**Background**
Coating and research chambers have round ISO-K63 ports. Operators, cameras, pyrometers and ultraviolet instruments need to look in through them. We need a viewport: a window in a clamp flange that fits such a port like any blank flange.

**Goals**
- Clear view at least 60 mm across.
- At least 80% transmission from 200 to 2000 nm, uncoated.
- Helium leak rate below 1e-9 mbar l/s.
- About 100 bakes in its life, at 150 °C, the limit of the port's FKM O-ring. Chamber controllers ramp at up to 2 °C a minute.

**Constraints**
- ISO 1609, size 63. Flange 95 mm across, 12 mm thick. The port's centering ring has a lip 69.7 to 70 mm across and 2 mm high. Its O-ring seals at about 81 mm diameter on a face of Ra 0.8 µm or finer.
- Four claws bear 10 mm above the sealing face, between 80 and 89 mm diameter, behind a rim 90 mm across inside. Nothing may stand in their way.
- Some ports use a bolted collar instead. It bears on a 3 mm wire ring centred on the flange's edge, 5 mm above the sealing face.
- Overall height at most 25 mm.
- One atmosphere outside, down to 1e-8 mbar inside, for years. Venting may reach 0.3 bar above atmosphere.
- Safety factor of 4 on the window's short-term strength at all times.
- RoHS applies.
- 400 a year, in lots of some tens. Works cost at most 300 euros.

The maker is a vacuum-hardware firm with welding, CNC machining, vacuum furnaces, cleaning and leak testing. It buys from optics houses, foundries, press shops, platers, forges, ceramic and rubber suppliers, and metal stockists.

## Design

**What the window has to carry**

The wavelengths settle the glass first. Borosilicate goes dark below about 300 nm. Sapphire passes the whole band and is strong, but a plate this size eats into the 300 euros. Quartz glass of ultraviolet grade does the job, and its bare faces lose only about 4% each.

I want more than the 60 mm view, because the port's own bore is about 70 mm. A 70 mm disc over a 68.3 mm opening gives nearly all of it. One atmosphere on that disc is 0.1013 × π/4 × 70² = 390 N. Carried near its edge and free to tilt, a 6.35 mm disc sees 1.125 × 0.1013 × 69² / (4 × 6.35²) = 3.4 MPa at its centre. For tension that lasts years I allow 6.8 MPa, about an eighth of the short-term 55 MPa. A 5 mm disc would already stand at 5.4 MPa, with little left for whatever the joint adds in a bake. I keep 6.35 mm.

**Rubber, fused glass or solder**

The simplest window is clamped on an O-ring under a screwed ring. With a 60 mm view and claws reaching in to 80 mm, I have 10 mm a side. A 3 mm cord with 1 mm lands and M3 heads of 5.5 mm needs 10.5 mm. Helium would also permeate a second rubber ring. A fused seal from quartz to metal needs a graded glass tube several centimetres long, and the height limit is 25 mm.

That leaves solder on a metallised rim. It also holds the window when venting pushes it outward, which a dry seat would not.

**Three materials that grow differently**

Quartz glass grows 0.5 ppm/K, stainless steel 17. Soldered straight into a steel flange, a 70 mm window would be outgrown by 0.15 mm on diameter in a bake from 20 to 150 °C. So a sleeve of Kovar, at 5.5 ppm/K, goes between them. The mismatch at the glass falls to 5e-6 × 130 × 70 = 0.045 mm. The other 0.10 mm moves to the joint between sleeve and flange, where there is only metal.

The sleeve is a cup on a narrower neck. Its wall is 0.4 mm in cup, ledge and neck, so that it follows the glass. If the cup were held fully to the glass's size, its hoop stress would be about 138,000 × 0.00065 = 90 MPa, and it would pull on the rim with 90 × 0.4 / 36.3 = 1 MPa. A 1 mm wall would pull two and a half times as hard.

The solder is a cushion as well as a seal. The seat is 72.2 mm across, which leaves 1.1 mm a side. The 0.023 mm of mismatch per side is then 2% of the solder's thickness; in a 0.1 mm capillary gap it would be 23%. Lead solders are softer than most, but RoHS limits lead. Indium melts at 157 °C, too close to the bake. The ring holds about 1.7 cm³, which in gold-tin would be some 24 g of mostly gold and would break the cost aim alone. Tin-silver eutectic melts at 221 °C and is affordable. It is harder than lead and spares the glass only by creeping, so it depends on the brief's limit of 2 °C a minute.

Under the glass I leave 0.45 mm of solder above the ledge. The lower chamfer, 0.4 mm, bears on it, so the polished face carries no load. The ledge rounds into the neck at 0.9 mm, concentric with the 0.5 mm radius outside, which keeps the wall even.

**Where the flange gives way**

I could sink the glass flush into the flange. Glass, bed and ledge take 7.2 of the 12 mm and the centering ring's lip takes 2, so 2.8 mm remains for everything that must flex. Standing the cup above the flange costs height that the brief allows. The cup is 73 mm across, well inside the claws, and its underside lies 0.6 mm higher than the flange's top.

The neck alone would have to take the steel's 0.05 mm a side over about 4 mm. So I give the flange a thin lip of its own, cut free by a trench. It is 71 mm outside. Its wall is 0.45 mm along the centering recess and grows to 0.8 mm at the weld, with 5.5 mm free to flex. The recess is 4.5 mm deep, more than the centering ring needs, because its wall is also the inside of the lip. The lip and neck also keep claw distortion away from the glass.

The sleeve's foot stands in a shallow socket on the lip, 8 mm above the sealing face. Its weight and the flat floor close the seam. The weld runs round the bore at 69.4 mm diameter, so the crevice behind it is open to air and not to vacuum. An arc would put more heat into the 0.5 mm foot, close to the solder, so I use a laser without filler. The glass begins 5.45 mm above the seam.

**Making 400 a year**

Lots of some tens pay for neither dies nor forgings. The flange is turned from 304L hollow bar in two holdings, with the claw groove and trench milled between them. The trench is 2.3 mm wide for a 2 mm cutter, and the relief above it is 75.8 mm against the trench's 75.6, so the cutter passes clear. Recess and sealing face are cut last, in one holding, so that they run true to each other. The edge groove has the wire's 1.5 mm radius.

The sleeve is bored and turned from Kovar tube in one holding, bored while the wall is still thick, then thinned from outside. It is parted, its foot is faced, and it is nickel plated for the solder and against rust. The window is cut from plate, edged, chamfered, lapped and polished, then metallised on rim and lower chamfer. The solder comes as a plain ring, 72.1 × 70.1 × 7.5 mm.

**Building it from the glass outward**

The sleeve goes over a graphite plug that fills the neck and ends 0.45 mm above the ledge. The solder ring drops into the cup and the window into the ring, which centres it within 0.1 mm. In the vacuum furnace the plug carries the glass and dams the melt, without flux. I cool by about 1 °C a minute and leak test this cell before it meets a flange. Then the cell goes into the socket and is welded from the vacuum side, with a chill ring round the cup. A helium test, cleaning and drying of the trench finish it.

**What the brief gets**

- Port fit: met. Flange 95 × 12 mm; recess 70.1 mm for a lip of 70 at most; claw floor 10 mm up and flat from 79 to 89 mm; wire groove 5 mm up. Sealing-face finish is to be measured on each lot.
- View: met, 68.3 mm at the narrowest place.
- Height: met, 20 mm.
- Transmission: about 92% after reflection at visible wavelengths; to be tested at 200 nm, and in the infrared up to 2000 nm, where this grade absorbs a little near 1380 nm.
- One atmosphere for years: met at the glass's centre, with 3.4 MPa against 6.8; the solder's slow creep is to be tested.
- Leak rate and 1e-8 mbar: to be tested. No glue or rubber is added on the vacuum side.
- Venting: met. 0.3 bar lifts the disc with 115 N, or 0.09 MPa over the 5.75 mm band of solder, where tin-silver briefly bears some 20 MPa cold. The weld carries about 0.5 N per millimetre, a few MPa against the steel's hot yield of 135.
- Factor of 4, so 13.75 MPa: met at the glass's centre, where I estimate 6.2 MPa in a bake. Missed at the rim, by my estimate: about 11 MPa on average while warming, but some 35 at points on the solder band's corners. If the solder proves 1.4 times as hard, the average itself reaches 15. This is the weakest point, and bakes of first pieces must show whether the glass bears it. Surviving them doesn't prove the factor, so before any viewport goes on a chamber, the solder joint modelled below must change until even its corners stay below 13.75 MPa, with the harder solder too. The model still has the present joint, without that change. A window that cracks under vacuum can throw splinters at whoever is looking in. The model has no guard against them yet; a clear one, removable for ultraviolet work, must be added before anyone looks through.
- 100 bakes at 150 °C: to be tested. The solder yields a little on each one. I estimate 124 MPa in the flange's lip against a hot yield of 135, and claws tightened hard without an outer ring could pass that. Before release the claws' share has to be worked out, and the lip made longer or thinner if the sum passes yield.
- RoHS: met, with lead-free solder.
- Cost: not costed, so the 300 euros aren't shown; bought pieces and works' hours have to be priced first. Quartz glass, tin-silver and turned parts without dies serve it.

I accept three things. A scratched window means a new viewport. Fluorine plasma etches the glass and must be kept off. The weld is close to the solder, so its heat has to be proved on first pieces.

design.py (build123d, millimetres) builds the pieces and their assembly, and ends with product, the parts list, where each made piece names the folder of its shop programs. Its other words: bodies: what moves as one, the first standing still; joins: how the copies of a body hold; order: each copy with the way it comes from, and how far; part_of: the larger machine; carries: the load of its use; yearly: how many are made in a year; spec: the ratings, loads, sizes and flows of such a product.

FILE: design.py
"""ISO-K63 fused silica viewport: a window bedded in solder in a thin sleeve, which is welded into a clamp flange."""
from build123d import *


# Flange, ISO-K63 (ISO 1609); its sealing face is z = 0
FLANGE_D = 95
FLANGE_T = 12
RECESS_D = 70.1  # 70 +0.2/0, takes the lip of an ISO63 centering ring
RECESS_DEPTH = 4.5
CLAW_D = 90  # groove for ISO-K claw clamps, between rim and hub
HUB_D = 78
CLAW_DEPTH = 2
WIRE_R = 1.5  # groove for the 3 mm retaining ring of an ISO-F collar
WIRE_Z = 5
RELIEF_D = 75.8  # frees lip and neck; wider, so that the trench's cutter passes clear of it
EDGE = 0.3  # broken edges
FINE_EDGE = 0.1  # edges and corners on thin walls
CORNER_R = 0.5  # free inside corners

# Weld lip of the flange: with the neck it takes the 0.05 by which the flange outgrows the sleeve in a bake
WELD_LIP_D = 71
WELD_LIP_H = 6  # 5.5 of it flexes, from the root to the weld
WELD_Z = 8  # the socket's floor, on which the sleeve's foot shuts the seam
WELD_D = 69.4  # the bore at the seam: above the recess the lip thickens toward the weld
SOCKET_D = 70.2
TRENCH_D = 75.6
ROOT_R = 0.3

# Window; it touches only solder. Its centre bears 3.4 MPa under vacuum and 6.2 in a bake, against 6.8 allowed
# for lasting tension; its rim about 11 while it warms by 2 C a minute, which the solder then creeps away
VIEW_D = 68.3
WINDOW_D = 70
WINDOW_T = 6.35
WINDOW_EDGE = 0.2  # chamfer against chips on the air side
BED_EDGE = 0.4  # chamfer on the vacuum side, which bears on the solder in place of the polished face

# Solder ring: a soft cushion of tin-silver eutectic, melting at 221 C, from the window's rim to the cup's wall
BED = 0.45  # between window and ledge

# Sleeve; the underside of its foot is z = 0
HEIGHT = 20  # of the whole viewport
CUP_D = 73
CUP_H = 7.4
WALL = 0.4  # cup, ledge and neck alike: thin enough to follow the glass
SEAT_R = 0.4  # the cup's inside corner
FOOT_H = 0.5
FOOT_PLAY = 0.05  # in the socket, behind the seam

WELD_LIP_Z = WELD_Z + FOOT_H
ROOT_Z = WELD_LIP_Z - WELD_LIP_H
CLAW_Z = FLANGE_T - CLAW_DEPTH
SLEEVE_H = HEIGHT - WELD_Z
FOOT_D = SOCKET_D - FOOT_PLAY
NECK_D = VIEW_D + 2 * WALL
SEAT_D = CUP_D - 2 * WALL
SEAT_DEPTH = CUP_H - WALL
CUP_R = SEAT_R + WALL
LEDGE_R = CORNER_R + WALL
WINDOW_Z = HEIGHT - SEAT_DEPTH + BED


def rims(piece, *places):
    """The piece's round edges at the given (diameter, z)."""
    return [edge for edge in piece.edges().filter_by(GeomType.CIRCLE) for d, z in places
            if abs(2 * edge.radius - d) < 0.01 and abs(edge.arc_center.Z - z) < 0.01]


def make_flange():
    taper_h = WELD_Z - RECESS_DEPTH
    with BuildPart() as flange:
        with BuildSketch():
            Circle(FLANGE_D / 2)
        extrude(amount=FLANGE_T)
        # Bore and relief
        with Locations((0, 0, FLANGE_T)):
            CounterBoreHole(WELD_D / 2, RELIEF_D / 2, FLANGE_T - WELD_LIP_Z)
        # Centering recess, socket for the sleeve's foot, and the taper between them
        for d, z, depth in (RECESS_D, 0, RECESS_DEPTH), (SOCKET_D, WELD_Z, FOOT_H):
            with BuildSketch(Plane.XY.offset(z)):
                Circle(d / 2)
            extrude(amount=depth, mode=Mode.SUBTRACT)
        with Locations((0, 0, RECESS_DEPTH + taper_h / 2)):
            Cone(RECESS_D / 2, WELD_D / 2, taper_h, mode=Mode.SUBTRACT)
        # Trench round the weld lip
        with BuildSketch(Plane.XY.offset(WELD_LIP_Z)):
            Circle(TRENCH_D / 2)
            Circle(WELD_LIP_D / 2, mode=Mode.SUBTRACT)
        extrude(amount=-WELD_LIP_H, mode=Mode.SUBTRACT)
        fillet(rims(flange, (WELD_LIP_D, ROOT_Z)), ROOT_R)
        # Claw groove
        with BuildSketch(Plane.XY.offset(FLANGE_T)):
            Circle(CLAW_D / 2)
            Circle(HUB_D / 2, mode=Mode.SUBTRACT)
        extrude(amount=-CLAW_DEPTH, mode=Mode.SUBTRACT)
        # Retaining ring groove
        with Locations((0, 0, WIRE_Z)):
            Torus(FLANGE_D / 2, WIRE_R, mode=Mode.SUBTRACT)
        fillet(rims(flange, (FLANGE_D, WIRE_Z - WIRE_R), (FLANGE_D, WIRE_Z + WIRE_R)), EDGE)
        # Corners and edges
        fillet(rims(flange, (CLAW_D, CLAW_Z), (HUB_D, CLAW_Z)), CORNER_R)
        fillet(rims(flange, (SOCKET_D, WELD_Z)), FINE_EDGE)
        chamfer(rims(flange, (FLANGE_D, FLANGE_T), (CLAW_D, FLANGE_T), (HUB_D, FLANGE_T)), EDGE)
        chamfer(rims(flange, (FLANGE_D, 0), (RECESS_D, 0)), EDGE)
        chamfer(rims(flange, (RELIEF_D, FLANGE_T), (SOCKET_D, WELD_LIP_Z)), FINE_EDGE)
    return flange.part


def make_sleeve():
    cup_z, ledge_z = SLEEVE_H - CUP_H, SLEEVE_H - SEAT_DEPTH
    with BuildPart() as sleeve:
        # Foot, neck and cup round the clear bore
        for d, z, height in (FOOT_D, 0, FOOT_H), (NECK_D, 0, cup_z), (CUP_D, cup_z, CUP_H):
            with BuildSketch(Plane.XY.offset(z)):
                Circle(d / 2)
                Circle(VIEW_D / 2, mode=Mode.SUBTRACT)
            extrude(amount=height)
        # Seat for solder and window
        with BuildSketch(Plane.XY.offset(SLEEVE_H)):
            Circle(SEAT_D / 2)
        extrude(amount=-SEAT_DEPTH, mode=Mode.SUBTRACT)
        # Corners, which keep the wall even, and edges
        fillet(rims(sleeve, (NECK_D, FOOT_H), (NECK_D, cup_z)), CORNER_R)
        fillet(rims(sleeve, (VIEW_D, ledge_z)), LEDGE_R)
        fillet(rims(sleeve, (SEAT_D, ledge_z)), SEAT_R)
        fillet(rims(sleeve, (CUP_D, cup_z)), CUP_R)
        chamfer(rims(sleeve, (CUP_D, SLEEVE_H), (SEAT_D, SLEEVE_H), (FOOT_D, 0), (VIEW_D, 0)), FINE_EDGE)
    return sleeve.part


def make_window():
    with BuildPart() as window:
        with BuildSketch():
            Circle(WINDOW_D / 2)
        extrude(amount=WINDOW_T)
        chamfer(rims(window, (WINDOW_D, WINDOW_T)), WINDOW_EDGE)
        chamfer(rims(window, (WINDOW_D, 0)), BED_EDGE)
    return window.part


def make_solder_ring():
    """The filler as it freezes, round the window's rim and under its lower chamfer; the window's underside is z = 0."""
    with BuildPart() as ring:
        with BuildSketch(Plane.XY.offset(WINDOW_T - WINDOW_EDGE)):
            Circle(SEAT_D / 2)
            Circle(WINDOW_D / 2 - BED_EDGE, mode=Mode.SUBTRACT)
        extrude(amount=WINDOW_EDGE - WINDOW_T - BED - WALL / 2)
        add(make_window(), mode=Mode.SUBTRACT)
        with Locations((0, 0, WELD_Z - WINDOW_Z)):
            add(make_sleeve(), mode=Mode.SUBTRACT)
    return ring.part


if __name__ == "__main__":
    assembly = Compound(children=[
        Location((0, 0, 0)) * make_flange(),  # Flange-1
        Location((0, 0, WELD_Z)) * make_sleeve(),  # Sleeve-1
        Location((0, 0, WINDOW_Z)) * make_window(),  # Window-1
        Location((0, 0, WINDOW_Z)) * make_solder_ring(),  # Solder ring-1
    ])

product = {
    "name": "ISO-K63 fused silica viewport",
    "yearly": 400,
    "part_of": "vacuum chamber",  # whose port brings the centering ring, the O-ring and the claws
    "pieces": {
        "Flange": {"folder": "flange", "material": "stainless steel 304L", "finish": "stainless steel"},
        "Sleeve": {"folder": "sleeve", "material": "nickel alloy Kovar", "finish": "nickel"},
        "Window": {"folder": "window", "material": "quartz glass", "finish": "clear"},
        # Bought as a plain ring, 72.1 x 70.1 x 7.5, and drawn as it freezes
        "Solder ring": {"bought": "solder preform Sn96.5Ag3.5, without flux",
                        "material": "tin-silver solder", "finish": "grey tin", "grams": 12.3},
    },
    "bodies": {"viewport": ["Flange-1", "Sleeve-1", "Window-1", "Solder ring-1"]},
    "joins": [
        ["Solder ring-1", "Window-1", "solder"],  # in a vacuum furnace, to the metallised rim and lower chamfer
        ["Solder ring-1", "Sleeve-1", "solder"],  # in the same heat, to the nickel plate
        ["Sleeve-1", "Flange-1", "weld"],  # by laser from the vacuum side, through the foot's whole land, no filler
    ],
    "order": [
        {"group": "cell", "steps": [
            {"put": ["Sleeve-1"]},
            {"put": ["Solder ring-1"], "from": [0, 0, 1], "travel": HEIGHT},
            # The preform centres the window within 0.1. While it melts, the glass rests on the furnace's
            # graphite plug in the neck, which holds it clear of the ledge and dams the solder
            {"put": ["Window-1"], "from": [0, 0, 1], "travel": HEIGHT},
        ]},
        {"put": ["Flange-1"]},
        {"put": ["@cell"], "from": [0, 0, 1], "travel": HEIGHT},
    ],
    "carries": [{"on": ["Window-1"], "newtons": 390}],  # one atmosphere on the disc
    "spec": {
        "size": [FLANGE_D, FLANGE_D, HEIGHT],
        "grams": 313,
        "mates": [["Flange-1", "ISO-K63 flange", [0, 0, 0], [0, 0, -1]]],
        "vacuum": ["Flange-1", "Sleeve-1", "Window-1", "Solder ring-1"],
        "mbar": 1e-8,  # set by the port's FKM O-ring
        "bake_c": 150,  # likewise; it puts 124 MPa in the weld lip and 60 in its root, against a hot yield of 135
    },
}
